Hi, our dealers keep asking for something for small electronics and device shops that still put down glue, flux and sealant by hand. I want a three-axis benchtop dispensing gantry robot with a teach pendant. It works over 300 x 300 x 100 mm, carries a 5 kg tool and 10 kg of work, and runs at 800 mm/s across and 320 mm/s up and down. The heaviest loads may go slower. It should come back to a spot within 0.01 mm.

It has to fit a 600 x 600 mm patch of bench, pendant aside, stay under 720 mm high and weigh no more than 40 kg, so two people can place it. The usual tool is a 30 cc syringe, 25 mm across with a Luer tip. Work and fixture 70 mm high must pass under the raised needle, and the needle must also reach the bare table. Fixtures bolt down with M4 on a 40 mm grid. Drips mustn't get into the machine below the work, and neither should fingers. Supply is 100 to 240 V, 320 W at most, in rooms from 0 to 40 °C. It triggers the customer's own 24 V dispenser and needs eight inputs and eight outputs for a line. The stop button and a guard door contact must cut the drives without software, and a 5 kg tool must stay up when the power goes.

We'll build 300 a year. We're machine builders with two fitters, so the axes must come out square without shimming or scraping, and dedicated tooling has to stay small and simple. Dealers do the repairs: they should be able to swap the whole controller without taking the axes apart.

**Design reasoning**

## Loads behind the speeds

To reach 800 mm/s in 100 mm takes 0.8²/(2 x 0.1) = 3.2 m/s². I estimate 1.7 kg for the table with its saddle and 5.2 kg for the head. With full loads, Y moves 11.7 kg and needs 37 N; X moves 10.2 kg and needs 33 N. The Z slide with a 5 kg tool is about 6 kg, or 59 N.

## What moves, and what drives it

| Choice | Taken | Alternative, and why it loses |
|---|---|---|
| Layout | Table moves in Y under a fixed bridge | A moving bridge adds about 9 kg of beam, columns, drive and covers: 19 kg x 3.2 = 61 N, more than the motor has at top speed |
| Bridge | Two columns | One column leaves the head 365 mm out; a 5 kg tool then twists the same beam 1.7 mrad instead of 0.5 |
| X and Y drive | Belt, 48 mm a turn, 1,000 rpm | A screw of 20 mm lead needs 2,400 rpm, where a 24 V stepper is weak |
| Z drive | Ball screw, 20 mm lead, 960 rpm | On a 48 mm belt drive, a 0.6 N·m brake holds 79 N against 59; on the screw it holds 188 |
| Z motor | Behind the screw, 1:1 belt | Above the screw, whose end stands 636 mm high, shaft, motor and brake make 636 + 21 + 56 + 14 = 727 mm |

The 150 mm table sweeps 450 mm in Y, which fits the bench.

## Force on each axis

All three motors are NEMA 23 steppers of 0.9 N·m. I count on 70% of that up to half speed and about 40% at top speed, to be tested.

| Axis | Needs | Holding / to half speed / at top speed |
|---|---|---|
| Y | 37 N | 118 / 83 / 47 N |
| X | 33 N | 118 / 83 / 47 N |
| Z | 59 N, plus 15 N to reach 320 mm/s in 20 mm | 254 / 178 / 102 N |

Y keeps only 10 N for friction and the rotor at full load and speed, so heavy work runs slower.

X and Y share one drive: a 24-tooth pulley, a 9 mm belt, a toothed clamp, and one size 20 rail with two blocks. A second rail would have to be set parallel, which the fitters can't spend time on. Ten kilograms at the table's side edge gives 100 N x 95 mm = 9.5 N·m of roll, or 475 N across a 20 mm rail, shared by two blocks. Z has a size 15 rail, two angular-contact bearings at the top of its screw and a 608 at the foot.

Buffers stand 4 mm beyond each end of X and Y, and 2 mm beyond Z.

## Square without shims

One cast frame carries the Y rail, the column faces and the posts for the shell. These are milled in one set-up. Dowels place the columns, beam, Z plate, bearing housing, slide and table, and each rail lies against a milled shoulder.

At full belt force the columns sway about 118 x 288³/(24 x 70,000 x 170,000) = 0.01 mm, with both ends taken as fixed. The sway goes when the head stands still.

The beam is a channel open to the front, so the rail and belt can be fitted and the carriage can reach out. It pays for that in torsion. A 5 kg tool on the syringe's axis, 171 mm ahead of the rail's seat, gives 50 N x 171 mm = 8.6 N·m. At mid-span that is 4,300 x 215/(26,000 x 70,000) = 0.5 mrad, or 0.09 mm at the tool. It is the same on every pass, so teaching absorbs it.

## Needle height

The raised needle stands 79.5 mm over the table and reaches it after 79.5 of the 100 mm stroke. The other 20.5 mm could drive it into the table. The holder therefore has lower holes that lift it 25 or 37 mm; otherwise the user sets a lower limit.

## A tool that stays up

A spring-applied brake on the Z motor grips when the stop loop opens or the mains fails. It holds 0.6 x 2π/0.02 = 188 N. If the Z belt breaks, though, nothing holds the screw and a 5 kg tool drops. The brake must move to the screw's upper end, where with about 5 mm for a bracket it reaches 636 + 5 + 14 = 655 mm and needs a head cover some 15 mm taller. A switch on the belt must open the stop loop when the belt breaks; motor, sensor and brake fill all eight ways of the head's plugs, so these need two more. Three things have to be worked out: a hub and bracket for the brake that still let the belt be changed, a back for the taller cover above the chain's shelf, and a switch that trips before the tool has dropped far, which takes a trial.

Two springs relieve the motor of the slide and syringe. Each has a rate of 79,000 x 1⁴/(8 x 8³ x 158) = 0.12 N/mm. The pair pulls about 13 N at the top and 37 N at the bottom, plus initial tension. That is more than the slide and syringe weigh, about 10 N, so the motor pushes down against them, hardest at the bottom.

## Drips and fingers under the table

A 152 mm strip covers the Y drive, and the saddle reaches round both its edges. A kerb on the shell leaves an 8 mm slot under each lip. The beam's front keeps two 10 mm gaps for the carriage arms, so a guarded cell still needs its door.

## Stop loop, cables and the controller drawer

The stop button and door contact feed a relay and a second switch in series, and both open the drives' supply. The supply gives 24 V at 13.4 A.

Supply, board and three drivers sit on a tray that slides out to the rear. Three blind-mate connectors at its front meet the machine's wiring. X and Z cables climb the left column. A separate loom for the head runs through a drag chain of 57 mm radius and unplugs at both ends.

## Pieces and how 300 a year are made

| Pieces | Material | Process | What it asks of the shape |
|---|---|---|---|
| Base frame | A356 | Sand cast, milled | 1° draft, 2 mm milling stock; chills at thick spots the deck can't feed |
| Columns, beam, saddle, Z slide, beam front cover | 6063-T6 | Extruded, sawn, machined | One section along the length |
| X carriage, Z plate, table, housings, holder, clamps | 6061-T6 | Milled | Few set-ups, side threads in jigs |
| Shell, panel, rear and head covers, bracket | Steel DC01 | Laser-cut, painted; all but the rear cover bent | 1.2 to 2 mm sheet |
| Tray, bottom plate with its catches, hatch | Galvanised DX51D | Laser-cut; tray and catches bent, catches spot-welded | Simple outlines |
| Cover strip | 5052-H32 | Laser-cut, bent | 2 mm sheet |
| Corner caps, pendant shells | ABS | Injection moulded | Draft, walls of 2 to 2.2 mm |
| Keypad | Silicone | Pressed in a mould | Carbon pills laid in |

The main bought parts are the guides, motors, belts, ball screw, bearings, supply, drivers, switches, connectors, chain and fan.

## Building and repairing it

1. Build the Y drive on the frame, then lower the wired shell over it.
2. Fit saddle, end blocks, strip, table, bottom plate and feet.
3. Build the beam with its drive, and bolt it between the doweled columns.
4. Build the Z unit on the bench and screw it to the carriage.
5. Fit the chain and covers, then slide in the controller.

To swap the controller, a dealer unplugs the outside leads, takes out four rear-cover screws and draws out the tray. Two catches on the bottom plate reach over the tray's edges and hold its front down. Screws from below would hold it too, but the robot would have to be tipped up to reach them, and tipping 34.5 kg with a table that slides freely can crush a hand. The hatch has nuts of its own in the bottom plate and opens on the Y belt's tension bolt. Tensioning the belt stays a job for two people, with the table and the head tied.

## Check against the brief

| Target | Verdict |
|---|---|
| 300 x 300 x 100 mm | Met. The table is 190 x 150, so larger work needs a fixture plate |
| 5 kg tool, 10 kg work | Met on drive force, 37 of 83 N in Y and 74 of 178 in Z up to half speed; stiffness to be tested |
| 800 and 320 mm/s | Met by calculation with light loads: the bare head needs 5.2 x 3.2 = 17 N of 47, and Z with 5 kg 74 of 102; heavy ones run slower |
| 0.01 mm repeatability | To be tested. Belts and steppers without encoders are the risk, and a lost step goes unseen until homing. About 118 x 50 x 2π x 0.01/48 = 8 N of friction also shifts a 50-tooth stepper 0.01 mm. Guide friction and belt stretch have to be worked out before release; if they take too much, X and Y need linear encoders, since one on the motor doesn't see the belt stretch |
| 600 x 600 mm | Met: about 508 wide with the chain's loop at the right end, 533 deep over stop button and door plug; other plugs and cords have 82 mm behind the rear cover while the pendant is unplugged |
| 720 mm high | Met: 645, or about 660 with the brake on the screw |
| 40 kg | Met on an estimate of 34.5; to be weighed |
| 70 mm work, needle to table | Met: 79.5 mm, with the lower limit above |
| M4 on a 40 mm grid | Met: twenty holes |
| 30 cc syringe, teach pendant | Met: a 25.4 mm ring takes the 25 mm barrel; the pendant has 40 keys and a screen |
| Drips and fingers | Fingers: met, with an 8 mm slot against a 12 mm test finger. Drips: to be tested |
| 100 to 240 V, 320 W | Voltage: met by the supply. Power: not shown. The 24 V side is fused at 10 A, or 240 W, which at a guessed 80% efficiency draws 300 W from the mains, but a fuse carries more for minutes. The draw at full load has to be measured, and the drivers' current set to keep it within 320 W |
| 0 to 40 °C | To be tested with the 60 mm fan |
| Dispenser, eight inputs and outputs | Met: a 24 V socket fused at 0.5 A, and a 25-pin socket for the 16 signals |
| Stop and door without software | Met by the circuit; to be tested |
| Tool stays up | Missed: the brake holds 188 N against 59, but only through the Z belt; if that breaks, the tool drops |
| 300 a year, small tooling | Missed on size: the frame's casting pattern is 460 mm long and the pendant's moulds make 270 mm shells. There are also five extrusion dies, and moulds for the corner caps and the keypad. Can the buyer accept this? A bought pendant would save its moulds, but a frame without a pattern means bolted plates and more joints to keep square |
| Square without shimming | Not shown yet. Dowels and shoulders replace shims, but 0.02 mm of play over 80 mm lets a column lean 0.25 mrad, or 0.09 mm at the beam. The fits have to be added up before release, and the first build measured |
| Controller swap | Met: four screws, all at the rear |

The model that follows still has its brake on the motor and no switch on the Z belt. Both must be put right, and friction, belt stretch and the dowels' fits worked out, before it is released; the tooling question only has to be settled before pattern and moulds are ordered.

design.py (build123d, millimetres) builds the pieces and their assembly, and ends with product, the parts list, where each made piece names the folder of its shop programs. Its other words: bodies: what moves as one, the first standing still; joins: how the copies of a body hold; joints: a tree, each at 0 in the pose drawn; couples: gears, screws, belts and cables; springs: their two ends; cables: drawn only; order: each copy with the way it comes from, and how far; show: about six seconds of the product at work; slings: cloth or cord fast to two bodies; carries: the load of its use; yearly: how many are made in a year; spec: the ratings, loads, sizes and flows of such a product; drives: what moves each axis; tools: tool points with their payload; unit: two parts of one bought reducer or screw; tolerances: datums, sizes and fits that matter, by piece. Part 1 of 5:

FILE: design.py
"""Three-axis benchtop dispensing robot, 300 x 300 x 100, with its teach pendant.

x runs along the beam, y from the columns' front faces to the rear, z up from the bench.
"""

import math
from functools import cache

from build123d import *


UP, DOWN, RIGHT, LEFT, BACK, FRONT = (0, 0, 1), (0, 0, -1), (1, 0, 0), (-1, 0, 0), (0, 1, 0), (0, -1, 0)
SIDES = (-1, 1)

# Metric threads: pitch, clearance hole, counterbore and its depth
PITCH = {3: 0.5, 4: 0.7, 5: 0.8, 6: 1.0}
CLEAR = {3: 3.4, 4: 4.5, 5: 5.5, 6: 6.6}
COUNTERBORE = {3: 6.5, 4: 8, 5: 10}
SINK = {3: 3.4, 4: 4.4, 5: 5.5}
CLINCH_HOLE = {3: 4.2, 4: 5.4}
WASHER_T, TOOTHED_T, NUT_T, TAG_T = {3: 0.5, 4: 0.8}, 0.5, 3.2, 0.8
LEAD_IN = 0.5
DOWEL = {4: (10, 6), 6: (16, 10)}  # ISO 2338: length, and how much of it is pressed in
DOWEL_FIT, DOWEL_SLOT = 0.02, 1  # tight in its seat and free in its hole; the second of a pair goes into a slot
THIN, THICK = 1.2, 1.5  # the two gauges of steel sheet, bent at a radius of one thickness

# Strokes, and where the axes stand
STROKE, Z_STROKE = 300, 100
HEAD_X, TABLE_Y = -7, -134
STROKE_MIDDLE_Y = -117

# Base
FOOT_H, FOOT_SEAT = 22, 6
FEET = [(s * 200, y) for y in (-314, 57) for s in SIDES]
FRAME_Z = FOOT_H + THICK
SHELL_W, SHELL_R, SHELL_FRONT, SHELL_BOTTOM, SHELL_TOP = 424, 25, -349, 25, 135
REAR_Y = 114
OPENING_W = 108  # under the cover strip
DECK_TOP, DECK_T, DECK_FRONT, DECK_REAR = 108, 8, -345, 111  # cast frame
WALL_X, WALL_T, RIB_T, RIB_H, ROOT, DRAFT, CAST_STOCK = 208, 9, 8, 32, 2, 1, 2
SPINE_RIB_X, CROSS_RIBS_Y = 80, (-150, 15, 36)
DECK_WINDOWS = [(s * 141, y) for y in (-232, -70) for s in SIDES]
DECK_WINDOW = (90, 130)
PAD_T, PAD_FRONT = 24, 3  # the pads that carry the columns and the rear feet
SIDE_SCREW_Y, SIDE_SCREW_Z, SIDE_PAD_W = -174, 37, 16  # low on each flank of the shell
POST_X, POST_D, POST_RIB_L = 64, 13, 22  # the posts that carry the shell; those at the ends have a rib for the buffers' blow
FLOOR_SCREWS = [(s * 199, CROSS_RIBS_Y[0]) for s in SIDES]
REAR_SCREWS = [(s * 204, z) for z in (32, 70) for s in SIDES]
LOOM_HOLES = [(s * 100, y) for y in (-332, 80) for s in SIDES]  # for the milling fixture, and later for cable ties
CABLE_HOLE_D, CABLE_HOLE_Z = 25, 75  # from the base into a column

# Nose: slope, upright band and set-back strip
NOSE_W, NOSE_Y, SLOPE_Z, BAND_Z, STRIP_Y, STRIP_Z, NOSE_BOTTOM = 374, -400, 85, 49, -389, 43, 14
APEX_Z = SLOPE_Z + SHELL_FRONT - NOSE_Y
NOSE_PROFILE = [(SHELL_FRONT, APEX_Z), (NOSE_Y, SLOPE_Z), (NOSE_Y, BAND_Z), (STRIP_Y, STRIP_Z), (STRIP_Y, NOSE_BOTTOM)]
CONTROLS_UP_SLOPE = 31
PURGE_X, SELECTOR_X, MODE_X, START_X, STOP_X = -12, 28, 68, 110, 159
SOCKETS_Z, PENDANT_SOCKET_X, USB_X, POWER_X = 28.5, -160, -116, 161
PANEL_SCREWS_X, PANEL_TOP_SCREW_Z, PANEL_LOW_SCREW_Y = (-140, 0, 140), 121, -360
CAP_W, CAP_WALL, CAP_R = 18, 2, 18
BOSS_ROOT = 0.6  # inside the mouldings
CAP_SCREWS = [(-368, 42), (-368, 80)]
BUTTON_HOLE, STOP_HOLE, ROCKER_HOLE, SELECTOR_HOLE = 16.2, 22.3, (19.2, 13), (19.2, 22.2)
DSUB = {9: (17, 25), 25: (39, 47)}  # D-sub shell width and screw spacing, IEC 60807-3
USB_SCREWS = 28
PANEL_EARTH_AT = (114, -378)  # under the nose

# Columns and beam
SPAN, COLUMN_W, COLUMN_D, COLUMN_TOP, COLUMN_R, COLUMN_CAP_T = 430, 30, 114, 507, 5, 1
COLUMN_INNER_WALL, COLUMN_WALL = 6, 3.5
GROOVE_Y, GROOVE_W, GROOVE_DEPTH = 27.5, 4, 3
COLUMN_FOOT_BOLTS = [(s * 40, z) for z in (42, 97) for s in SIDES]
BEAM_BOLTS_Z, ACCESS_D = (395, 495), 12
COLUMN_DOWELS = [(s * 40, 69.5) for s in SIDES]  # between the foot's bolts
BEAM_DOWEL_Y, BEAM_DOWELS_Z = 20, (501, 389)  # in the ends of the beam's flanges
COLUMN_CAP_SCREWS = [(16, s * 51.5) for s in SIDES]
COLUMN_WINDOW_Z, COLUMN_WINDOW = 420, (44, 30)  # into the room behind the beam
COLUMN_CABLE_WAY = (30, 30)  # from the base
BEAM_BOTTOM, BEAM_TOP, BEAM_FRONT, BEAM_FLANGE = 385, 505, 2, 8
LEDGE_W, LEDGE_H = 9, 16
BEAM_COVER_Z, BEAM_COVER_H, BEAM_COVER_T, SPACER_L = 445, 84, 3, 40
BEAM_COVER_SCREW_X, BEAM_COVER_SCREWS_Z = 210, (415, 475)
BEAM_COVER_SCREWS = [(s * BEAM_COVER_SCREW_X, z) for z in BEAM_COVER_SCREWS_Z for s in SIDES]
COVER_POST = (7, 10, 27)  # for the lower screws: it stands on the flange, in front of the guide blocks' way
BEAM_COVER_GROOVES = [422 + 4 * k for k in range(7)]
BACK_COVER_SCREWS_X, BACK_COVER_SCREW_Y, BACK_COVER_EDGE = (-172, 0, 172), 61.5, 57

# Belt axes X and Y, which share their parts. In an axis' own frame x runs toward the motor,
# y toward the belt and z up from the rail's seat.
X_RAIL_Y, X_RAIL_Z, Y_RAIL_Z = 47, 426, 112
X_AXIS = Location(Plane((0, X_RAIL_Y, X_RAIL_Z), x_dir=RIGHT, z_dir=FRONT))
Y_AXIS = Location(Plane((0, STROKE_MIDDLE_Y, Y_RAIL_Z), x_dir=BACK, z_dir=UP))
AXES = {"y": Y_AXIS, "x": X_AXIS}
MOTOR_AT, IDLER_AT = {"y": 191, "x": 185}, {"y": -207, "x": -201}
CARRIAGE_AT = {"y": TABLE_Y - STROKE_MIDDLE_Y, "x": HEAD_X}
SENSOR_SIDE = {"y": -40, "x": 55}
SEAT_T, SHOULDER_H, SHOULDER_W = 10, 1.5, 4
# Profile rails, low series: rail height, block width, length, height and gap, screw spacing, thread and its depth, depth of the rail's counterbores
GUIDE = {20: dict(rail_h=15.5, w=42, l=50, h=28, gap=6, holes=32, m=5, deep=7, sink=8.5), 15: dict(rail_h=12.5, w=34, l=40, h=24, gap=4.5, holes=26, m=4, deep=6, sink=5.3)}
RAIL_PITCH, RAIL_L, BLOCK_PITCH = 60, 424, 52
BLOCK_SHOULDER = (4, 3)  # width and height; the carriages bear with it on the sides of their guide blocks
RAIL_SCREWS = [RAIL_PITCH * k for k in range(-3, 4)]
BLOCK_H, CARRIAGE_T = GUIDE[20]["h"], 10
BLOCK_SCREWS = [(a * BLOCK_PITCH / 2, b * GUIDE[20]["holes"] / 2) for a in SIDES for b in SIDES]
MOTOR_W, MOTOR_FLANGE, PILOT_D, SHAFT_D, SHAFT_L, FLAT = 57, 5, 38.1, 8, 21, 3.5  # NEMA 23
MOTOR_HOLES = [(a * 47.14 / 2, b * 47.14 / 2) for a in SIDES for b in SIDES]  # NEMA 23
MOTOR_L, BRAKE_D, BRAKE_L = 56, 48, 14  # the Z motor has a brake on its back
TEETH, BELT_PITCH, BELT_W, BELT_BACK, TOOTH_H = 24, 2, 9, 0.63, 0.75  # GT2
PULLEY_R = TEETH * BELT_PITCH / math.tau - 0.254
PULLEY_L, PULLEY_HUB, PULLEY_FLANGE_D, PULLEY_GAP = 20, 8, 19, 4
BELT_Y = 33
BELT_Z = PULLEY_GAP - SEAT_T + PULLEY_HUB + 1
IDLER_Z, IDLER_L, IDLER_LIP = BELT_Z - 1.5, 12, 2
TENSIONER = (-9, 35, 24, 10)  # from, to, width and thickness
TENSIONER_SLOTS, TENSION_TRAVEL, PIN_SEAT_D, PIN_COLLAR_D = (13, 26), 6, 8, 10
LUG_AT, LUG, LUG_SCREW_Y = 46, (10, 28, 10), 9
CLAMP_L, CLAMP_COVER_T, CLAMP_SQUEEZE = 40, 3, 0.1
CLAMP_AT = -8  # on the carriage: 13.5 from pulley and idler at the ends of the stroke, where a buffer stops it within 10.5
CLAMP_FACE = BELT_Y - PULLEY_R - BELT_BACK + CLAMP_SQUEEZE
CLAMP_GROOVE, CLAMP_RELIEF, CLAMP_HEEL = (1.2, 0.8), 1.5, BELT_Z + BELT_W + 0.5  # width and depth for a tooth
CLAMP_SCREWS = [(s * 16, z) for z in (17, 24) for s in SIDES]
CLAMP_FIXINGS = [(s * 7, BELT_Y - 1) for s in SIDES]
FLAG_AT, FLAG_W, FLAG_H, FLAG_FOOT, FLAG_T = -25, 20, 16.5, 13, 1
FLAG_SCREWS = [(s * 5, -8.5) for s in SIDES]
SENSOR_AT = FLAG_AT - STROKE / 2 - FLAG_W / 2 + 2
SENSOR_SCREWS = [(9, s * 3.5) for s in SIDES]
SENSOR_LEAD_AT, Z_SENSOR_LEAD_AT, SENSOR_LEAD_D = 32, 35, 12  # the hole that passes a sensor's plug
BUMPER_D, BUMPER_L = 12, 15
X_CARRIAGE_L, ARM_T, ARM_GAP, ARM_SCREW_X = 92, 8, 1, 33
ARMS_Z = (BEAM_BOTTOM + BEAM_FLANGE + ARM_GAP + ARM_T / 2, BEAM_TOP - BEAM_FLANGE - ARM_GAP - ARM_T / 2)
ARM_DOWELS = [(22, z) for z in ARMS_Z]
X_BUMPER_Y, X_BUMPER_Z = X_RAIL_Y - BLOCK_H - CARRIAGE_T / 2, 458  # above the guide blocks' way
BEAM_COVER_Y = X_RAIL_Y - SPACER_L
COVER_POSTS = [(s * BEAM_COVER_SCREW_X, BEAM_COVER_Y + COVER_POST[1] / 2) for s in SIDES]

# Table, saddle and cover strip
TABLE_W, TABLE_D, TABLE_T, TABLE_TOP = 190, 150, 8, 176.5
TABLE_GRID = [(40 * i, 40 * j + 20) for i in range(-2, 3) for j in range(-2, 2)]
TABLE_SCREW_X = 84
TABLE_SCREWS = [(a * TABLE_SCREW_X, b * 33) for a in SIDES for b in SIDES]
TABLE_DOWELS = [(s * TABLE_SCREW_X, 0) for s in SIDES]
SADDLE_W, SADDLE_L, SADDLE_EAR, SADDLE_WEB = 180, 90, 12, 8
STRIP_W, STRIP_T, STRIP_TOP, STRIP_LIP, STRIP_REAR, STRIP_SCREW_X = 152, 2, 164, 14, 113, 50
END_BLOCK_W, END_BLOCK_T, END_BLOCK_AT = 144, 14, 221
END_BLOCK_H = STRIP_TOP - STRIP_T - SHELL_TOP
END_BLOCKS_Y = [STROKE_MIDDLE_Y + s * END_BLOCK_AT for s in SIDES]
POSTS = [(s * POST_X, y) for y in (*END_BLOCKS_Y, STROKE_MIDDLE_Y) for s in SIDES]
Y_BUMPER_Z = 147
KERB_X, KERB_W, KERB_H, KERB_ROOM = 72, 4, 7, 1.5  # leaves a slot of 8 under the strip's lips, which no finger enters
KERB_L = 2 * END_BLOCK_AT - END_BLOCK_T - 1

# Head
HEAD_W, HEAD_R, HEAD_FRONT, HEAD_BOTTOM, HEAD_TOP = 93, 11.5, -90, 384, 645
HEAD_BACK, OVERHANG_BACK, OVERHANG_Z = -7, 58, (532, 542)
HEAD_SCREWS_Z = (403, 578)
PLATE_W, PLATE_T, PLATE_FRONT, PLATE_BOTTOM, PLATE_TOP = HEAD_W - 2 * THIN - 0.2, 12, -18, 385, 592
PLATE_MIDDLE = PLATE_FRONT + PLATE_T / 2
Z_RAIL_Z, Z_RAIL_L, Z_BLOCK_PITCH, NUT_Z = 493.5, 195, 42, 544
Z_RAIL_SCREWS = [RAIL_PITCH * k for k in (-1, 0, 1)]
Z_BLOCK_SCREWS = [(a * GUIDE[15]["holes"] / 2, b * Z_BLOCK_PITCH / 2) for a in SIDES for b in SIDES]
Z_BLOCK_Y = PLATE_FRONT - GUIDE[15]["h"]
SCREW_Y, SCREW_D, SCREW_LEAD = -64, 12, 20  # ball screw
NUT_D, NUT_L, NUT_FLANGE = 24, 30, 8
NUT_SCREWS = [(a * 17 * math.cos(math.radians(30)), b * 17 * math.sin(math.radians(30))) for a in SIDES for b in SIDES]
NUT_BASE, NUT_HOUSING = (64, 7.5, -32, 31), (49, 28)  # width, thickness, from, to; width, height
HOUSING_W, HOUSING_H, HOUSING_FRONT, HOUSING_LIP = 60, 21, -84, 3
HOUSING_TOP = PLATE_TOP + HOUSING_H
HOUSING_SCREWS = [(s * 12, PLATE_MIDDLE) for s in SIDES]
HOUSING_DOWELS = [(s * 19, PLATE_MIDDLE + 1) for s in SIDES]
CAP_D, BEARING_CAP_T = 40, 3
BEARING_CAP_SCREWS = [(a * 11.5, b * 11.5) for a in SIDES for b in SIDES]
FOOT_BLOCK_H, FOOT_BLOCK_SCREW_X, FOOT_BEARING_Z = 10, 19, 387
FOOT_GROOVE, FOOT_GROOVE_R = (SHOULDER_W + 0.04, 3.5), 1.6  # width and depth; it takes the shoulder of the Z rail
Z_BUMPER = (23.5, -43.5)  # met 2 beyond each end of the stroke, with 5 or more to squeeze before a guide block meets anything
Z_MOTOR_Y, MOTOR_BASE_W, MOTOR_BASE_T, MOTOR_BASE_FRONT = 26, 64, 6, -41
BRACKET_T = 2
MOTOR_BASE_BACK = OVERHANG_BACK - BRACKET_T
MOTOR_BASE_SCREWS = [(s * 23, y) for y in (-33, -15) for s in SIDES]
BRACKET_SCREWS_X = (-12, 12)
Z_SENSOR_X, Z_FLAG_Z = -31, 540
Z_SENSOR_Z = Z_FLAG_Z + FLAG_W / 2 - 2
SLIDE_W, SLIDE_D, SLIDE_WALL, SLIDE_FRONT, SLIDE_TOP, SLIDE_NOTCH = 60, 35, 4, -85, 560, 5.5
SLIDE_SCREWS = [(a * 20, NUT_Z + b * 8) for a in SIDES for b in SIDES]
SLIDE_DOWELS = [(s * 20, NUT_Z) for s in SIDES]
BAR_BOTTOM, BAR_T, BAR_FRONT, BAR_BACK = 362, 10, -98, -52
BAR_Z = BAR_BOTTOM + BAR_T / 2
BAR_SEAT_W, BAR_SEAT_R, BAR_PLAY = SLIDE_W - 2 * SLIDE_WALL + 0.6, 6, 0.1  # milled between the slide's extruded walls
BAR_HOLES_X, BAR_SCREWS_Y = (-22, -15, -7.5, 0, 7.5, 15, 22), (-73, -60)
SPRING_X, SPRING_Y, SPRING_POSTS_Z, SPRING_POST_D = 37.5, -60, (380, 602), 4
SPRING_WIRE, SPRING_D, SPRING_COILS, SPRING_FREE = 1, 9, 158, 175
SPRING_Z = SPRING_POSTS_Z[0] - (SPRING_POST_D + SPRING_WIRE) / 2
SPRING_L = SPRING_POSTS_Z[1] - SPRING_POSTS_Z[0] + SPRING_POST_D + SPRING_WIRE

# Barrel holder
HOLDER_W, HOLDER_T, HOLDER_TOP, HOLDER_WAIST, HOLDER_TIP_W, HOLDER_BOTTOM = 42, 8, 387, 325, 18, 270
HOLDER_HOLE_X, HOLDER_HOLES_Z = 15, (380, 367, 342, 330)  # hung by the second pair, the needle reaches the bare table after 79.5 of the stroke; by the lower pairs it stays clear
HOLDER_FRONT = BAR_FRONT - HOLDER_T
BARREL_Y, BARREL_D, BARREL_TOP, BARREL_BOTTOM, HUB_D, NEEDLE_Z = -124, 25, 390, 291, 7, 256  # 30 cc barrel, Luer outlet
RING_Z, RING_H, RING_R, RING_SCREW_X = 354, 12, 20, 16
RING_WEB, RING_WINDOW, RING_WINDOW_END = 12, 5, 4
LOCATOR_H, LOCATOR_SCREW_X = 9, 4.5
LOCATOR_Z = HOLDER_BOTTOM + LOCATOR_H / 2
HUB_SEAT, TIP_D = HOLDER_BOTTOM + 2, 3.5  # the tip's hub stands on a floor in the locator, so that each barrel comes to the same height

# Drag chain
LINK, CHAIN_H, CHAIN_W, CHAIN_FRONT, CHAIN_WALL = 20, 18, 46, 68, 1.5
CHAIN_START, CHAIN_LINKS = -182, (15, 9, 6)  # lower run, bend, upper run
CHAIN_Y = CHAIN_FRONT + CHAIN_W / 2
CHAIN_Z = BEAM_TOP + THIN + CHAIN_H / 2
CHAIN_RISE = LINK / math.sin(math.pi / 2 / CHAIN_LINKS[1])
CHAIN_END = CHAIN_START + LINK * (CHAIN_LINKS[0] - CHAIN_LINKS[2])
SHELF_Z = CHAIN_Z + CHAIN_RISE + CHAIN_H / 2
CHAIN_SCREWS = [(LINK / 2, s * 14) for s in SIDES]
CHAIN_FEED_X, GROMMET_HOLE, GROMMET_BORE = -199, 24, 20  # passes the plug of the chain's loom
LOOM_SOCKET_HOLE, HEAD_SOCKET_AT, COLUMN_SOCKET_Y = (18, 10), (36.5, 586), 73.5  # the chain's loom plugs in at both ends
SOCKET_PLATE, SOCKET_PLATE_SCREWS = (65.5, 100, 34), [(93, COLUMN_WINDOW_Z + s * 10) for s in SIDES]  # from, to and height

# Control tray and rear cover
STANDOFF_L = 8  # under the board; the tray stands as high
TRAY_W, TRAY_TOP, TRAY_FRONT, TRAY_TABS_X, TRAY_SCREW_Z = 368, FRAME_Z + STANDOFF_L, -323, (-85, 90), 42
# The tray is a drawer: its leads meet those of the machine in three blind-mate connectors at its front. Place and width of each
DRAWER = {"axes": (-110, 52), "panel": (60, 52), "mains": (130, 22)}
DRAWER_Z, DRAWER_H, DRAWER_EAR, DRAWER_FLANGE, DRAWER_TOP, TONGUE_W = 44, 10, 7, 2.5, 55, 312
DRAWER_SOCKET_Y, DRAWER_PLUG_Y = SHELL_FRONT + THICK, TRAY_FRONT - 6
DRAWER_SCREWS = [x + s * (width / 2 + DRAWER_EAR) for x, width in DRAWER.values() for s in SIDES]
LEAD_COVER_AT, LEAD_COVER, LEAD_PITCH = (-BELT_Y, -125), (58, 76), 6  # keeps the tray's leads flat where they pass under the Y motor
LEAD_COVER_SCREWS = [(0, s * 33) for s in SIDES]
HATCH_OPENING, HATCH_REAR, HATCH_R, HATCH_LAP, HATCH_VENTS_Y, SPANNER_ROOM = 332, -245, 30, 16, -314, 58
HATCH_SCREWS = [(s * (HATCH_OPENING + HATCH_LAP) / 2, y) for y in (-335, -255) for s in SIDES]
CATCH_Y, CATCH_L, CATCH_LIP, CATCH_FOOT, CATCH_PLAY = -292, 12, 7, 12, 0.5  # they hold down the tray's edges near its front
SUPPLY_AT, SUPPLY = (122, -56), (115, 215, 30)
SUPPLY_SCREWS = [(a * 25, b * 75) for a in SIDES for b in SIDES]
DRIVER_X, DRIVERS_Y, DRIVER, DRIVER_SCREW_Y = -138, {"x": 30, "z": -95, "y": -220}, (75.5, 118, 34), 55
BOARD_AT, BOARD, BOARD_T = (88, -228), (164, 108), 1.6
BOARD_HOLES = [(x, s * 49) for x in (-77, 0, 77) for s in SIDES]
# The middle of each plug on the motion board
BOARD_PLUGS = {
    **{name: (x, 45) for name, x in (("io", -42), ("y power", 12), ("z power", 24), ("x power", 36), ("supply", 63))},
    **{name: (x, -46) for name, x in (("pendant", -61), ("serial", -44), ("selector", -21), ("usb", 12), ("purge", 25), ("mode", 35), ("start", 45), ("stop", 62))},
    **{name: (-74, y) for name, y in (("fan", 39), ("homes", 24), ("brake", 7), ("x step", -7), ("z step", -21), ("y step", -35))},
    **{name: (75, y) for name, y in (("door", -34), ("dispenser", -22))},
}
BOARD_Z = TRAY_TOP - THIN + STANDOFF_L
FAN_AT, FAN_W, FAN_T = (-138, 66), 60, 15
FAN_HOLES = [(a * 25, b * 25) for a in SIDES for b in SIDES]
IO_AT, SERIAL_AT, DOOR_AT, DISPENSER_AT, INLET_AT, EARTH_AT = (35, 50), (35, 70), (82, 72), (110, 72), (156, 74), (125, 46)
DISPENSER_HOLE = 12.2  # an M8 socket, so that the door's M12 plug cannot go into it
INLET_HOLE, INLET_SCREWS = (28, 32), 40  # IEC 60320 C14 with fuse and filter

# Teach pendant: origin under the middle of its screen, y toward the screen's end
PENDANT = Pos(-385, -180, 0) * Rot(0, 0, 13)
PENDANT_HEAD_W, PENDANT_GRIP_W, PENDANT_ENDS, PENDANT_NECK = 136, 80, (-218, 52), -56
PENDANT_SPLIT, PENDANT_TOP, PENDANT_CROWN, PENDANT_WALL, PENDANT_DRAFT = 14, 28, 2, 2.2, 3
LENS, LENS_T, WINDOW, SCREEN_T = (100, 70), 1, (82, 52), 8
SCREEN_SCREWS = [(a * 49, b * 28) for a in SIDES for b in SIDES]
PENDANT_SCREWS = [(s * x, y) for x, y in ((52, 37), (52, -40), (29, -64), (30, -207)) for s in SIDES]
KEY_PROUD, KEY_GAP = 2, 0.25
MAT_T, KEY_WEB, KEY_RISE, KEY_WEB_T, KEY_TRAVEL = 1, 1.1, 1.2, 0.5, 1  # a conical web, which in silicone of 40 Shore A snaps over at about 3 N
WEB_ANGLE = math.degrees(math.atan(KEY_WEB / KEY_RISE))
PILL_D, PILL_T, MAT_RIM, MAT_PAD, MAT_VENT = 5, 0.5, 3, 13, (1, 0.3)
MAT_STUDS = [(s * 17.25, y) for y in (-73, -104, -126, -154.75) for s in SIDES]
KEY_BOARD_TOP = PENDANT_TOP - PENDANT_WALL - KEY_RISE - MAT_T
KEY_BOARD, KEY_BOARD_HOLE = (70, -213, -56), 6.2  # width, from, to; round the bosses
KEY_BOARD_PLUGS = {"cord": (0, -196), "screen": (0, -66)}
KEY_BOARD_POSTS = [(s * 29, y) for y in (-100, -135, -170) for s in SIDES]
KEY_X, KEY_Y, KEY_W, KEY_H, JOG_D = 11.5, 12.5, 9, 10, 10
# Keys: place, width and height; a round key has no height
KEYS = (
    [(KEY_X * i, -81, KEY_W, KEY_H) for i in range(-2, 3)]
    + [(13.5 * (i - 1.5), -94, JOG_D, None) for i in range(4)]
    + [(x, y, JOG_D, None) for x, y in ((-20, -115), (-5.5, -115), (19, -115), (6.75, -107), (6.75, -123))]
    + [(KEY_X * i, -136 - KEY_Y * j, KEY_W, KEY_H) for j in range(5) for i in range(-2, 3) if i < 2 or j < 3]
    + [(KEY_X * 2, -136 - KEY_Y * 3.5, KEY_W, KEY_H + KEY_Y)]
    + [(s * 11.5, -200, 20, KEY_H) for s in SIDES]
)
LAMP_WINDOW, LAMP_ROOM = (0, -64, 38, 9), 2.2
LAMPS = [(10 * k, LAMP_WINDOW[1]) for k in (-1, 0, 1)]
CORD_D, RELIEF_NECK = 5, 8
PLUG_AT = Pos(-290, -590, 7.5) * Rot(0, 0, -45)  # the cord's free end


# ---------------------------------------------------------------- sketches and features


def at(point, way=UP, turn=0):
    """A place whose z axis points along way."""
    return Location(Plane(point, x_dir=BACK if abs(way[0]) > 0.9 else RIGHT, z_dir=way)) * Rot(0, 0, turn)


def outline(corners):
    """A face from its corners (x, y), or (x, y, radius) where they are rounded."""
    spots, ends = [Vector(*c[:2]) for c in corners], []
    for k, corner in enumerate(corners):
        here, r = spots[k], corner[2] if len(corner) > 2 else 0
        a, b = (spots[k - 1] - here).normalized(), (spots[(k + 1) % len(spots)] - here).normalized()
        half = math.radians(a.get_angle(b)) / 2
        ends.append([here + a * (r / math.tan(half)), here + (a + b).normalized() * (r / math.sin(half) - r), here + b * (r / math.tan(half))] if r else [here])
    edges = []
    for end, following in zip(ends, ends[1:] + ends[:1]):
        edges += [Edge.make_three_point_arc(*end)] if len(end) > 1 else []
        edges += [Edge.make_line(end[-1], following[0])] if (end[-1] - following[0]).length > 1e-6 else []
    return Face(Wire(edges))


def folded(points, t, r=None):
    """The section of bent sheet. The points are corners of one face; the metal lies to their left."""
    r, spots = r or t, [Vector(*p) for p in points]
    ways = [(b - a).normalized() for a, b in zip(spots, spots[1:])]
    near, far = [], []
    for here, a, b in zip(spots, ways[:1] + ways, ways + ways[-1:]):
        turn = a.cross(b).Z
        across = here + Vector(-a.Y - b.Y, a.X + b.X) * (t / (1 + a.dot(b)))
        outer, inner = (r + t, r) if abs(turn) > 1e-6 else (0, 0)
        near.append((here.X, here.Y, outer if turn > 0 else inner))
        far.append((across.X, across.Y, inner if turn > 0 else outer))
    return outline(near + far[::-1])


def oblong(x0, x1, y0, y1, r=0):
    return outline([(x0, y0, r), (x1, y0, r), (x1, y1, r), (x0, y1, r)])


def block(x0, x1, y0, y1, z0, z1, mode=Mode.ADD):
    with Locations(((x0 + x1) / 2, (y0 + y1) / 2, (z0 + z1) / 2)):
        Box(abs(x1 - x0), abs(y1 - y0), abs(z1 - z0), mode=mode)


@cache
def turned(*rows):
    """A round body about z from rows (diameter, z)."""
    return Solid.revolve(Plane.XZ * outline([(d / 2, z) for d, z in rows]), 360, Axis.Z)


def rod(d, z0, z1, mode=Mode.ADD):
    add(turned((0, z0), (d, z0), (d, z1), (0, z1)), mode=mode)


def hexagon(across, z0, z1):
    extrude(Plane.XY.offset(z0) * outline([(across / math.sqrt(3) * math.cos(k * math.pi / 3), across / math.sqrt(3) * math.sin(k * math.pi / 3)) for k in range(6)]), z1 - z0, dir=UP)


def sunk(points, way, *rows):
    """Holes that open toward way at the points, from rows (diameter, depth)."""
    with Locations(*[at(p, way) for p in points]):
        add(turned((0, 0), *[(d, -depth) for d, depth in rows], (0, -rows[-1][1])), mode=Mode.SUBTRACT)


def drilled(points, way, d, depth):
    sunk(points, way, (d, 0), (d, depth))


def bored(points, way, d, depth):
    """A seat with its lead-in."""
    sunk(points, way, (d + 2 * LEAD_IN, 0), (d, LEAD_IN), (d, depth))


def counterbored(points, way, m, depth, sink=None):
    sink = sink or SINK[m]
    sunk(points, way, (COUNTERBORE[m], 0), (COUNTERBORE[m], sink), (CLEAR[m], sink), (CLEAR[m], depth))


def tapped(points, way, m, depth):
    """Blind threads, drilled three pitches deeper. A thread that goes through is drilled(m)."""
    core = m - PITCH[m]
    sunk(points, way, (m, 0), (m, depth), (core, depth), (core, depth + 3 * PITCH[m]))


def reamed(points, way, d, depth):
    sunk(points, way, (d + 0.6, 0), (d, 0.3), (d, depth))


def dowel_seats(points, way, d):
    reamed(points, way, d - DOWEL_FIT, DOWEL[d][1])


def dowel_slot(hole, slot, way, d):
    """The mouth of the slot for the second dowel of a pair; it points at the first one's hole."""
    r = (d + DOWEL_FIT) / 2
    return Plane(slot, x_dir=Vector(slot) - Vector(hole), z_dir=way) * oblong(-r - DOWEL_SLOT / 2, r + DOWEL_SLOT / 2, -r, r, r)


def dowel_depth(d):
    return DOWEL[d][0] - DOWEL[d][1] + 0.5


def dowel_holes(hole, slot, way, d, wall=None):
    """Blind, or through a wall."""
    depth = wall or dowel_depth(d)
    reamed([hole], way, d + DOWEL_FIT, depth)
    add(Solid.extrude(dowel_slot(hole, slot, way, d), Vector(way) * -depth), mode=Mode.SUBTRACT)


def tapered(face, z0, z1, draft=DRAFT, mode=Mode.ADD):
    """A face at z0 drawn to z1, narrowing by the draft."""
    face = Plane.XY.offset(z0) * face
    extrude(face if face.normal_at().Z * (z1 - z0) > 0 else -face, abs(z1 - z0), taper=draft, mode=mode)


def upright_inside_corners(part):
    """Edges that the metal closes in by more than half."""
    upright = [edge for edge in part.edges() if edge.length > 15 and abs((edge % 0.5).Z) > 0.95]
    return [edge for edge in upright if sum(part.is_inside(edge @ 0.5 + Vector(0.3, 0).rotate(Axis.Z, 45 * k + 20)) for k in range(8)) > 4]


def boss_roots(part, *floors):
    return [edge for edge in part.edges().filter_by(GeomType.CIRCLE) if edge.is_closed and any(abs(edge.center().Z - z) < 0.01 for z in floors)]


def disc(x, y, d):
    return Face(Wire.make_circle(d / 2, Plane((x, y, 0))))


def dsub_shape(pins, grow=0):
    half, high = DSUB[pins][0] / 2 + grow, 4.2 + grow
    lean = 2 * high * math.tan(math.radians(10))
    return outline([(-half + lean, -high, 2), (half - lean, -high, 2), (half, high, 2), (-half, high, 2)])


def dsub_cutout(pins):
    add(dsub_shape(pins, 0.8))
    with GridLocations(DSUB[pins][1], 0, 2, 1):
        Circle(3.1 / 2)


def idler_slot(axis):
    reach, half = (PIN_COLLAR_D + 1 + TENSION_TRAVEL) / 2, (PIN_COLLAR_D + 1) / 2
    return Pos(IDLER_AT[axis], BELT_Y, -SEAT_T) * oblong(-reach, reach, -half, half, half)


def drive_seats(axis):
    """What a belt axis needs in its wall: rail, motor, tensioner, lug and home sensor."""
    motor, idler, side = MOTOR_AT[axis], IDLER_AT[axis], SENSOR_SIDE[axis]
    threads = [(motor + x, BELT_Y + y) for x, y in MOTOR_HOLES] + [(idler + x, BELT_Y) for x in TENSIONER_SLOTS]
    threads += [(idler + LUG_AT, BELT_Y + s * LUG_SCREW_Y) for s in SIDES]
    through = SEAT_T + SHOULDER_H
    with Locations(AXES[axis] if axis == "y" else Location()):
        drilled([(x, 0, 0) for x in RAIL_SCREWS], UP, 5, SEAT_T + 3)
        bored([(motor, BELT_Y, -SEAT_T)], DOWN, PILOT_D + 0.05, through)
        drilled([(*p, -SEAT_T) for p in threads], DOWN, 4, through)
        drilled([(SENSOR_AT + x, side + y, 0) for x, y in SENSOR_SCREWS], UP, 3, SEAT_T + 3)
        drilled([(SENSOR_AT + SENSOR_LEAD_AT, side, 0)], UP, SENSOR_LEAD_D, SEAT_T + 3)
        add(Solid.extrude(idler_slot(axis), (0, 0, through)), mode=Mode.SUBTRACT)


def carriage_seats(axis):
    """What a carriage needs: guide blocks, belt block and flag."""
    top, side, half = BLOCK_H + CARRIAGE_T, GUIDE[20]["w"] / 2, (SADDLE_L if axis == "y" else X_CARRIAGE_L) / 2
    block(-half, half, -side - BLOCK_SHOULDER[0], -side, BLOCK_H - BLOCK_SHOULDER[1], BLOCK_H)
    counterbored([(*p, top) for p in BLOCK_SCREWS], UP, 5, CARRIAGE_T)
    counterbored([(CLAMP_AT + x, y, top) for x, y in CLAMP_FIXINGS], UP, 4, CARRIAGE_T)
    drilled([(FLAG_AT + x, SENSOR_SIDE[axis] + y, top) for x, y in FLAG_SCREWS], UP, 3, CARRIAGE_T)


# ---------------------------------------------------------------- base


@cache
def frame_casting():
    """The frame as cast, parted at the top of its deck, with stock on the faces that are milled."""
    low, under, high = FRAME_Z - CAST_STOCK, DECK_TOP - DECK_T, DECK_TOP - RIB_H
    inner, pad, rib = WALL_X - WALL_T / 2, SPAN / 2 + CAST_STOCK + 1.5, RIB_T / 2
    sensor = (Y_AXIS * Pos(SENSOR_AT, SENSOR_SIDE["y"])).position
    walls = [oblong(s * (WALL_X - WALL_T), s * WALL_X, DECK_FRONT - 1, PAD_FRONT + 10, 3) for s in SIDES]
    walls += [oblong(s * (SPAN / 2 - PAD_T), s * pad, PAD_FRONT, REAR_Y + CAST_STOCK + 1.5, 3) for s in SIDES]
    walls += [disc(x, y, 18) for x, y in FEET[:2] + FLOOR_SCREWS]
    walls += [oblong(s * (inner - 1), s * (SHELL_W / 2 + CAST_STOCK), SIDE_SCREW_Y - SIDE_PAD_W / 2, SIDE_SCREW_Y + SIDE_PAD_W / 2, 2) for s in SIDES]
    ribs = [oblong(s * SPINE_RIB_X - rib, s * SPINE_RIB_X + rib, FEET[0][1] - 10, DECK_REAR - 8, 3) for s in SIDES]
    ribs += [oblong(s * (SPINE_RIB_X - 1), s * inner, FEET[0][1] - rib, FEET[0][1] + rib, 2) for s in SIDES]
    ribs += [oblong(-inner, inner, y - rib, y + rib, 2) for y in CROSS_RIBS_Y]
    with BuildPart(mode=Mode.PRIVATE) as roots:
        for face in walls + ribs:
            tapered(Face(face.outer_wire().offset_2d(ROOT)), under, under - ROOT - 0.4, 45)
        block(1 - inner, inner - 1, DECK_FRONT + 1, DECK_REAR - 1, low, under, Mode.INTERSECT)
    with BuildPart() as casting:
        tapered(oblong(-inner, inner, DECK_FRONT, DECK_REAR, 3), DECK_TOP, under)
        for x, y in DECK_WINDOWS:
            tapered(oblong(x - DECK_WINDOW[0] / 2, x + DECK_WINDOW[0] / 2, y - DECK_WINDOW[1] / 2, y + DECK_WINDOW[1] / 2, 15), under, DECK_TOP, 2, Mode.SUBTRACT)
        for face in walls:
            tapered(face, DECK_TOP, low)
        for face in ribs:
            tapered(face, DECK_TOP, high)
        fillet(upright_inside_corners(casting.part), ROOT + 1)
        add(roots.part)
        for x, y in POSTS:
            tapered(disc(x, y, POST_D), DECK_TOP, SHELL_TOP - THICK + CAST_STOCK)
        for x, y in POSTS[:4]:
            ends = sorted((y, y + math.copysign(POST_RIB_L, STROKE_MIDDLE_Y - y)))
            tapered(oblong(x - rib, x + rib, *ends, 3), DECK_TOP, SHELL_TOP - THICK + CAST_STOCK)
            tapered(oblong(x - rib - ROOT, x + rib + ROOT, ends[0] - ROOT, ends[1] + ROOT, 3 + ROOT), DECK_TOP, DECK_TOP + ROOT + 0.4, 45)
        tapered(oblong(-13, 10 + SHOULDER_W + 1, STROKE_MIDDLE_Y - RAIL_L / 2 - 3, STROKE_MIDDLE_Y + RAIL_L / 2 + 3, 3), DECK_TOP, Y_RAIL_Z + SHOULDER_H + CAST_STOCK, 5)
        tapered(oblong(sensor.X - 10, sensor.X + 10, sensor.Y - 7, sensor.Y + 21, 3), DECK_TOP, Y_RAIL_Z + CAST_STOCK, 5)
        deck = casting.faces().filter_by(Plane.XY).sort_by(SortBy.AREA)[-1]
        fillet([edge for wire in deck.inner_wires() if abs(wire.center().X) < POST_X - POST_D or wire.length < 4 * POST_D for edge in wire.edges()], ROOT)
    return casting.part


def frame_pockets():
    """The spot faces under the deck, for the motor and for the tensioner with its lug."""
    half, idler = MOTOR_W / 2 + 3, IDLER_AT["y"]
    return [Y_AXIS * Pos(x, BELT_Y, -SEAT_T) * oblong(a, b, -w, w, 7) for x, a, b, w in ((MOTOR_AT["y"], -half, half, half), (idler, -16, LUG_AT + 22, 18))]


def make_base_frame():
    """Ribbed aluminium casting that carries the Y axis, the shell and the columns"""
    with BuildPart() as frame:
        add(frame_casting())
        block(-SPAN, SPAN, -SPAN, SPAN, 0, FRAME_Z, Mode.SUBTRACT)
        block(-SPAN, SPAN, -SPAN, SPAN, SHELL_TOP - THICK, SPAN, Mode.SUBTRACT)
        block(-SPAN, SPAN, REAR_Y, SPAN, 0, SPAN, Mode.SUBTRACT)
        block(-20, 10, -SPAN, SPAN, Y_RAIL_Z, SPAN, Mode.SUBTRACT)
        block(10, 20, -SPAN, SPAN, Y_RAIL_Z + SHOULDER_H, SPAN, Mode.SUBTRACT)
        block(25, 55, -SPAN, SPAN, Y_RAIL_Z, SPAN, Mode.SUBTRACT)
        extrude(frame_pockets(), DECK_T, dir=DOWN, mode=Mode.SUBTRACT)
        drive_seats("y")
        for s in SIDES:
            block(s * SPAN / 2, s * SPAN, -SPAN, SPAN, 0, SPAN, Mode.SUBTRACT)
            tapped([(s * SPAN / 2, COLUMN_D / 2 + y, z) for y, z in COLUMN_FOOT_BOLTS], (s, 0, 0), 6, 15.5)
            dowel_seats([(s * SPAN / 2, COLUMN_D / 2 + y, z) for y, z in COLUMN_DOWELS], (s, 0, 0), 6)
            block(s * (SHELL_W / 2 - THICK), s * SPAN, SIDE_SCREW_Y - SIDE_PAD_W, SIDE_SCREW_Y + SIDE_PAD_W, 0, SPAN, Mode.SUBTRACT)
            drilled([(s * (SHELL_W / 2 - THICK), SIDE_SCREW_Y, SIDE_SCREW_Z)], (s, 0, 0), 4, WALL_T + 3)
        drilled([(-SPAN / 2, COLUMN_D / 2, CABLE_HOLE_Z)], LEFT, CABLE_HOLE_D, PAD_T + 1)
        drilled([(*p, DECK_TOP) for p in LOOM_HOLES], UP, CLEAR[6], DECK_T)
        tapped([(x, y, SHELL_TOP - THICK) for x, y in POSTS], UP, 4, 10)
        tapped([(x, y, FRAME_Z) for x, y in FEET], DOWN, 5, 11)
        tapped([(x, y, FRAME_Z) for x, y in FLOOR_SCREWS], DOWN, 4, 9)
        tapped([(x, REAR_Y, z) for x, z in REAR_SCREWS], BACK, 4, 8)
    return frame.part


def make_base_shell():
    half = SHELL_W / 2
    with BuildPart() as shell:
        with BuildSketch(Plane.XZ.offset(-REAR_Y)):
            add(folded([(half, SHELL_BOTTOM), (half, SHELL_TOP), (-half, SHELL_TOP), (-half, SHELL_BOTTOM)], THICK, SHELL_R - THICK))
        extrude(amount=REAR_Y - SHELL_FRONT)
        with BuildSketch(Plane.XY.offset(SHELL_TOP)):
            add(oblong(-OPENING_W / 2, OPENING_W / 2, END_BLOCKS_Y[0] + END_BLOCK_T / 2, END_BLOCKS_Y[1] - END_BLOCK_T / 2, 5))
            with Locations(*POSTS):
                Circle(5 / 2)
        extrude(amount=-THICK, mode=Mode.SUBTRACT)
        block(-SPAN, SPAN, PAD_FRONT - 2, REAR_Y, 0, SHELL_TOP - SHELL_R - 1, Mode.SUBTRACT)  # notches for the column pads
        for s in SIDES:
            drilled([(s * half, SIDE_SCREW_Y, SIDE_SCREW_Z)], (s, 0, 0), 5.5, THICK)
    return shell.part


def make_kerb():
    """Flat bar, welded on the shell under each lip of the cover strip"""
    with BuildPart() as kerb:
        block(-KERB_W / 2, KERB_W / 2, -KERB_L / 2, KERB_L / 2, 0, KERB_H)
    return kerb.part


def make_bulkhead():
    """Welded into the front of the shell. Its ears carry the corner caps, its foot the panel, and its tongue the drawer's sockets."""
    half, top, r = SHELL_W / 2 - THICK, SHELL_TOP - THICK, SHELL_R - THICK
    ear, back, foot = NOSE_W / 2, SHELL_FRONT + THICK, NOSE_BOTTOM + THIN
    ear_low, ear_high, ear_tip = CAP_SCREWS[0][1] - 8, CAP_SCREWS[1][1] + 8, CAP_SCREWS[0][0] - 8
    with BuildPart() as bulkhead:
        with BuildSketch(Plane.XZ.offset(-back)):
            add(outline([(-half, SHELL_BOTTOM), (-ear + 4, SHELL_BOTTOM), (-ear + 4, foot + 2 * THICK), (ear - 4, foot + 2 * THICK), (ear - 4, SHELL_BOTTOM), (half, SHELL_BOTTOM), (half, top, r), (-half, top, r)]))
            add(oblong(-ear - 3.5, ear + 3.5, ear_low - 3, ear_high + 3, 1), mode=Mode.SUBTRACT)
            add(oblong(-ear + 8, ear - 8, SHELL_BOTTOM + 2, PANEL_TOP_SCREW_Z - 9, 3), mode=Mode.SUBTRACT)
            add(oblong(-TONGUE_W / 2, TONGUE_W / 2, SHELL_BOTTOM - 3, DRAWER_TOP, 3))
            for x, width in DRAWER.values():  # open at the top, so that a socket goes in with its leads
                add(oblong(x - width / 2 - 0.5, x + width / 2 + 0.5, DRAWER_Z - DRAWER_H / 2 - 0.5, DRAWER_TOP + 2, 1), mode=Mode.SUBTRACT)
            with Locations(*[(x, DRAWER_Z) for x in DRAWER_SCREWS]):
                Circle(CLINCH_HOLE[3] / 2, mode=Mode.SUBTRACT)
            with Locations(*[(x, PANEL_TOP_SCREW_Z) for x in PANEL_SCREWS_X]):
                Circle(4 / 2, mode=Mode.SUBTRACT)
        extrude(amount=THICK)
        with BuildSketch(Plane.XY.offset(ear_low)):
            add(folded([(ear, ear_tip), (ear, SHELL_FRONT), (ear + 6, SHELL_FRONT)], THICK))
            mirror(about=Plane.YZ)
        extrude(amount=ear_high - ear_low)
        with BuildSketch(Plane.YZ):
            add(folded([(PANEL_LOW_SCREW_Y - 7, foot), (back, foot), (back, foot + 5)], THICK))
        extrude(amount=ear - 4, both=True)
        for s in SIDES:
            drilled([(s * ear, y, z) for y, z in CAP_SCREWS], (s, 0, 0), CLEAR[3], THICK)
        drilled([(x, PANEL_LOW_SCREW_Y, foot) for x in PANEL_SCREWS_X], DOWN, CLINCH_HOLE[3], THICK)
    return bulkhead.part


SLOPE = Plane((0, NOSE_Y + CONTROLS_UP_SLOPE / math.sqrt(2), SLOPE_Z + CONTROLS_UP_SLOPE / math.sqrt(2)), x_dir=RIGHT, z_dir=(0, -1, 1))
SOCKET_STRIP = Plane((0, STRIP_Y, SOCKETS_Z), x_dir=RIGHT, z_dir=FRONT)


def make_front_panel():
    with BuildPart() as panel:
        with BuildSketch(Plane.YZ):
            add(folded([(SHELL_FRONT, PANEL_TOP_SCREW_Z - 6), *NOSE_PROFILE, (SHELL_FRONT - 1, NOSE_BOTTOM)], THIN))
        extrude(amount=NOSE_W / 2 - 0.5, both=True)
        with BuildSketch(SLOPE):
            with Locations((PURGE_X, 0), (START_X, 0)):
                Circle(BUTTON_HOLE / 2)
            with Locations((SELECTOR_X, 0)):
                Rectangle(*SELECTOR_HOLE)
            with Locations((MODE_X, 0)):
                Rectangle(*ROCKER_HOLE, rotation=90)
            with Locations((STOP_X, 0)):
                Circle(STOP_HOLE / 2)
        with BuildSketch(SOCKET_STRIP):
            with Locations((PENDANT_SOCKET_X, 0)):
                dsub_cutout(9)
            with Locations((USB_X, 0)):
                RectangleRounded(15, 8, 0.5)
                with GridLocations(USB_SCREWS, 0, 2, 1):
                    Circle(CLEAR[3] / 2)
            with Locations((POWER_X, 0)):
                Rectangle(*ROCKER_HOLE)
        extrude(amount=-THIN, mode=Mode.SUBTRACT)
        drilled([(x, SHELL_FRONT, PANEL_TOP_SCREW_Z) for x in PANEL_SCREWS_X], BACK, CLINCH_HOLE[3], THIN)
        drilled([(x, PANEL_LOW_SCREW_Y, NOSE_BOTTOM) for x in PANEL_SCREWS_X], DOWN, CLEAR[4], THIN)
        drilled([(*PANEL_EARTH_AT, NOSE_BOTTOM)], DOWN, 4, THIN)
    return panel.part


def cap_body(wall):
    """The right corner cap's outside, or the room within a wall. It is drawn outward from x = 0."""
    side = outline([(y, z, 3) for y, z in NOSE_PROFILE[:2]] + [(*p, 2.5) for p in NOSE_PROFILE[2:]] + [(SHELL_FRONT, NOSE_BOTTOM, 2.5)])
    shoulder = SHELL_TOP - THICK - CAP_R
    with BuildPart() as body:
        with BuildSketch(Plane.YZ):
            add(side)
            if wall:
                offset(amount=-wall)
        extrude(amount=CAP_W - wall, taper=DRAFT)
        with BuildSketch(Plane.XZ):
            add(outline([(-1, 0), (CAP_W + 0.5 - wall, 0), (CAP_W + 0.5 - wall, shoulder + CAP_R + 1 - wall, CAP_R + 1 - wall), (-1, shoulder + CAP_R + 1 - wall)]))
        extrude(amount=-2 * NOSE_Y, mode=Mode.INTERSECT)
    return body.part


def cap_notch():
    """Clears the bend of the bulkhead's ear"""
    with BuildPart() as notch:
        block(0, THICK + 0.5, SHELL_FRONT - CAP_WALL - 1, SHELL_FRONT, CAP_SCREWS[0][1] - 9, CAP_SCREWS[1][1] + 9)
    return notch.part


def make_corner_cap_right():
    with BuildPart() as cap:
        add(cap_body(0))
        add(cap_body(CAP_WALL), mode=Mode.SUBTRACT)
        with Locations(*[at((0, y, z), RIGHT) for y, z in CAP_SCREWS]):
            add(turned((0, 0), (5.4, 0), (5.9, CAP_W - 1), (0, CAP_W - 1)))
        fillet([edge for edge in cap.edges() if edge.center().X > CAP_W / 2 and edge.length > 8 and edge.is_interior], BOSS_ROOT)
        add(cap_notch(), mode=Mode.SUBTRACT)
        sunk([(0, y, z) for y, z in CAP_SCREWS], LEFT, (3, 0), (2.35, 0.6), (2.1, CAP_W - CAP_WALL))
    return cap.part


def make_corner_cap_left():
    with BuildPart() as cap:
        add(mirror(make_corner_cap_right(), Plane.YZ, mode=Mode.PRIVATE))
    return cap.part


def make_bottom_plate():
    """Open at its front, over the service hatch"""
    with BuildPart() as plate:
        with BuildSketch():
            add(oblong(-SHELL_W / 2 + 2, SHELL_W / 2 - 2, SHELL_FRONT + 3, REAR_Y - 0.5, 3))
            with Locations(*FEET):
                Circle(6 / 2, mode=Mode.SUBTRACT)
            with Locations(*FLOOR_SCREWS):
                Circle(5 / 2, mode=Mode.SUBTRACT)
            add(oblong(-HATCH_OPENING / 2, HATCH_OPENING / 2, NOSE_Y, HATCH_REAR, HATCH_R), mode=Mode.SUBTRACT)
            with Locations(*HATCH_SCREWS):
                Circle(CLINCH_HOLE[3] / 2, mode=Mode.SUBTRACT)
        extrude(amount=THICK)
    return plate.part


def make_tray_catch():
    """Spot-welded on the bottom plate; the tray slides in under its lip"""
    half, lip = TRAY_W / 2, TRAY_TOP + CATCH_PLAY
    with BuildPart() as catch:
        with BuildSketch(Plane.XZ):
            add(folded([(half - CATCH_LIP, lip), (half + CATCH_PLAY, lip), (half + CATCH_PLAY, FRAME_Z), (half + CATCH_FOOT, FRAME_Z)], THIN))
        extrude(amount=CATCH_L / 2, both=True)
    return catch.part


def make_service_hatch():
    """Takes in the air. Behind it lies the Y belt's tensioner"""
    half = HATCH_OPENING / 2 + HATCH_LAP
    with BuildPart() as hatch:
        with BuildSketch():
            add(oblong(-half, half, SHELL_FRONT + 3, HATCH_REAR + HATCH_LAP, 3))
            with Locations(*HATCH_SCREWS):
                Circle(3.8 / 2, mode=Mode.SUBTRACT)
            with Locations((0, HATCH_VENTS_Y)), GridLocations(14, 0, 21, 1):
                SlotOverall(34, 4, rotation=90, mode=Mode.SUBTRACT)
        extrude(amount=THICK)
    return hatch.part


DRIVER_SCREWS = [(DRIVER_X, y + s * DRIVER_SCREW_Y) for y in DRIVERS_Y.values() for s in SIDES]
SUPPLY_FIXINGS = [(SUPPLY_AT[0] + x, SUPPLY_AT[1] + y) for x, y in SUPPLY_SCREWS]
BOARD_FIXINGS = [(BOARD_AT[0] + x, BOARD_AT[1] + y) for x, y in BOARD_HOLES]

LEAD_COVER_FIXINGS = [(LEAD_COVER_AT[0] + x, LEAD_COVER_AT[1] + y) for x, y in LEAD_COVER_SCREWS]


def make_control_tray():
    """Slides on its two legs over the bottom plate; two tabs take the rear cover, and three the drawer's plugs"""
    half, under, end = TRAY_W / 2, TRAY_TOP - THIN, REAR_Y - 6
    with BuildPart() as tray:
        with BuildSketch(Plane.XZ.offset(-end)):
            add(folded([(half, FRAME_Z), (half, TRAY_TOP), (-half, TRAY_TOP), (-half, FRAME_Z)], THIN))
        extrude(amount=end - TRAY_FRONT)
        with BuildSketch(*[Plane.YZ.offset(x) for x in TRAY_TABS_X]):
            add(folded([(end - 2, under), (REAR_Y, under), (REAR_Y, TRAY_SCREW_Z + 8)], THIN))
        extrude(amount=15, both=True)
        for x, width in DRAWER.values():
            with BuildSketch(Plane.YZ.offset(x)):
                add(folded([(DRAWER_PLUG_Y, DRAWER_TOP), (DRAWER_PLUG_Y, under), (TRAY_FRONT + 2, under)], THIN))
            extrude(amount=width / 2 + 2 * DRAWER_EAR, both=True)
            with BuildSketch(Plane.XZ.offset(-DRAWER_PLUG_Y)):
                with Locations((x, DRAWER_Z)):
                    RectangleRounded(width + 1, DRAWER_H + 1, 0.5)
            extrude(amount=-THIN, mode=Mode.SUBTRACT)
        drilled([(x, DRAWER_PLUG_Y, DRAWER_Z) for x in DRAWER_SCREWS], FRONT, CLINCH_HOLE[3], THIN)
        drilled([(*p, TRAY_TOP) for p in DRIVER_SCREWS], UP, CLINCH_HOLE[4], THIN)
        drilled([(*p, TRAY_TOP) for p in SUPPLY_FIXINGS], UP, CLEAR[4], THIN)
        drilled([(*p, TRAY_TOP) for p in BOARD_FIXINGS + LEAD_COVER_FIXINGS], UP, CLINCH_HOLE[3], THIN)
        with BuildSketch(Plane.XY.offset(under)):  # lets a spanner up to the tension bolt
            add(oblong(-BELT_Y - SPANNER_ROOM / 2, SPANNER_ROOM / 2 - BELT_Y, NOSE_Y, HATCH_REAR, 5))
        extrude(amount=THIN, mode=Mode.SUBTRACT)
        drilled([(x, REAR_Y, TRAY_SCREW_Z) for x in TRAY_TABS_X], BACK, CLINCH_HOLE[4], THIN)
    return tray.part


def make_lead_cover():
    with BuildPart() as cover:
        with BuildSketch():
            RectangleRounded(*LEAD_COVER, 5)
            with Locations(*LEAD_COVER_SCREWS):
                Circle(3.8 / 2, mode=Mode.SUBTRACT)
        extrude(amount=THIN)
    return cover.part


def make_rear_cover():
    """With the fan's grille and the cut-outs for the sockets"""
    half = SHELL_W / 2
    with BuildPart() as cover:
        with BuildSketch(Plane.XZ):
            add(outline([(-half, FOOT_H, 2), (half, FOOT_H, 2), (half, SHELL_TOP, SHELL_R), (-half, SHELL_TOP, SHELL_R)]))
        extrude(amount=-THICK)
        with BuildSketch(Plane.XZ):
            with Locations(*REAR_SCREWS, *[(x, TRAY_SCREW_Z) for x in TRAY_TABS_X]):
                Circle(5 / 2)
            with Locations(FAN_AT):
                with Locations(*FAN_HOLES):
                    Circle(CLEAR[4] / 2)
                for k in range(-3, 4):
                    with Locations((0, 7 * k)):
                        SlotOverall(round(2 * math.sqrt(27**2 - (7 * k) ** 2)), 4)
            with Locations(IO_AT):
                dsub_cutout(25)
            with Locations(SERIAL_AT):
                dsub_cutout(9)
            with Locations(DOOR_AT):
                Circle(BUTTON_HOLE / 2)
            with Locations(DISPENSER_AT):
                Circle(DISPENSER_HOLE / 2)
            with Locations(INLET_AT):
                RectangleRounded(*INLET_HOLE, 1)
                with GridLocations(INLET_SCREWS, 0, 2, 1):
                    Circle(CLINCH_HOLE[3] / 2)
            with Locations(EARTH_AT):
                Circle(4 / 2)
        extrude(amount=-THICK, mode=Mode.SUBTRACT)
    return cover.part


def make_motion_board():
    """Processor, the two switches that cut the drives, fuses, isolated inputs and outputs, and serial ports"""
    with BuildPart() as board:
        with BuildSketch():
            Rectangle(*BOARD)
            with Locations(*BOARD_HOLES):
                Circle(3.2 / 2, mode=Mode.SUBTRACT)
        extrude(amount=BOARD_T)
    return board.part


# ---------------------------------------------------------------- table


def make_saddle():
    """Reaches round both edges of the cover strip. It lies in the Y axis' frame."""
    half, ear, top = SADDLE_W / 2, SADDLE_W / 2 - SADDLE_EAR, TABLE_TOP - TABLE_T - Y_RAIL_Z
    inner, outer, roof = KERB_X - KERB_W / 2 - KERB_ROOM, KERB_X + KERB_W / 2 + KERB_ROOM, SHELL_TOP + KERB_H + KERB_ROOM - Y_RAIL_Z
    right = [(inner, BLOCK_H, 0.5), (inner, roof, 1), (outer, roof, 1), (outer, BLOCK_H, 0.5)]  # the groove over a kerb
    right += [(half, BLOCK_H, 4), (half, top, 0.5), (ear, top, 0.5), (ear, BLOCK_H + SADDLE_WEB, 1), (64, BLOCK_H + SADDLE_WEB, 2), (60, BLOCK_H + CARRIAGE_T, 2)]
    with BuildPart() as saddle:
        with BuildSketch(Plane.YZ):
            add(outline(right + [(-y, z, r) for y, z, r in right[::-1]]))
        extrude(amount=SADDLE_L / 2, both=True)
        carriage_seats("y")
        tapped([(y, x, top) for x, y in TABLE_SCREWS], UP, 4, 10)
        dowel_seats([(y, x, top) for x, y in TABLE_DOWELS], UP, 4)
    return saddle.part


TABLE_PAIR = (*[(*p, 0) for p in TABLE_DOWELS], DOWN, 4)


def make_table():
    with BuildPart() as table:
        with BuildSketch():
            RectangleRounded(TABLE_W, TABLE_D, 3)
        extrude(amount=TABLE_T)
        drilled([(*p, TABLE_T) for p in TABLE_GRID], UP, 4, TABLE_T)
        counterbored([(*p, TABLE_T) for p in TABLE_SCREWS], UP, 4, TABLE_T)
        dowel_holes(*TABLE_PAIR)
    return table.part


def make_cover_strip():
    half, bend = STRIP_W / 2, 2 * STRIP_T
    with BuildPart() as strip:
        with BuildSketch(Plane.XZ.offset(-STRIP_REAR)):
            add(folded([(half, -STRIP_LIP), (half, 0), (-half, 0), (-half, -STRIP_LIP)], STRIP_T))
        extrude(amount=STRIP_REAR - SHELL_FRONT - bend - 1)
        with BuildSketch(Plane.YZ):
            add(folded([(SHELL_FRONT + 2 * bend, 0), (SHELL_FRONT, 0), (SHELL_FRONT, SHELL_TOP + 0.5 - STRIP_TOP)], STRIP_T))
        extrude(amount=half - bend - 0.5, both=True)
        drilled([(s * STRIP_SCREW_X, y, 0) for y in END_BLOCKS_Y for s in SIDES], UP, 5, STRIP_T)
    return strip.part


def make_end_block():
    with BuildPart() as end:
        block(-END_BLOCK_W / 2, END_BLOCK_W / 2, -END_BLOCK_T / 2, END_BLOCK_T / 2, 0, END_BLOCK_H)
        counterbored([(s * POST_X, 0, END_BLOCK_H) for s in SIDES], UP, 4, END_BLOCK_H, END_BLOCK_H - 10)
        tapped([(s * STRIP_SCREW_X, 0, END_BLOCK_H) for s in SIDES], UP, 4, 8)
        tapped([(0, END_BLOCK_T / 2, Y_BUMPER_Z - SHELL_TOP)], BACK, 4, 8)
    return end.part


# ---------------------------------------------------------------- parts of both belt axes


PIN_SHOULDER = SEAT_T + IDLER_Z + IDLER_LIP
PIN_SHORT = 0.3  # so that the washer clamps the inner rings
PIN_TOP = SEAT_T + IDLER_Z + IDLER_L - PIN_SHORT
PIN_THREAD = 6.5
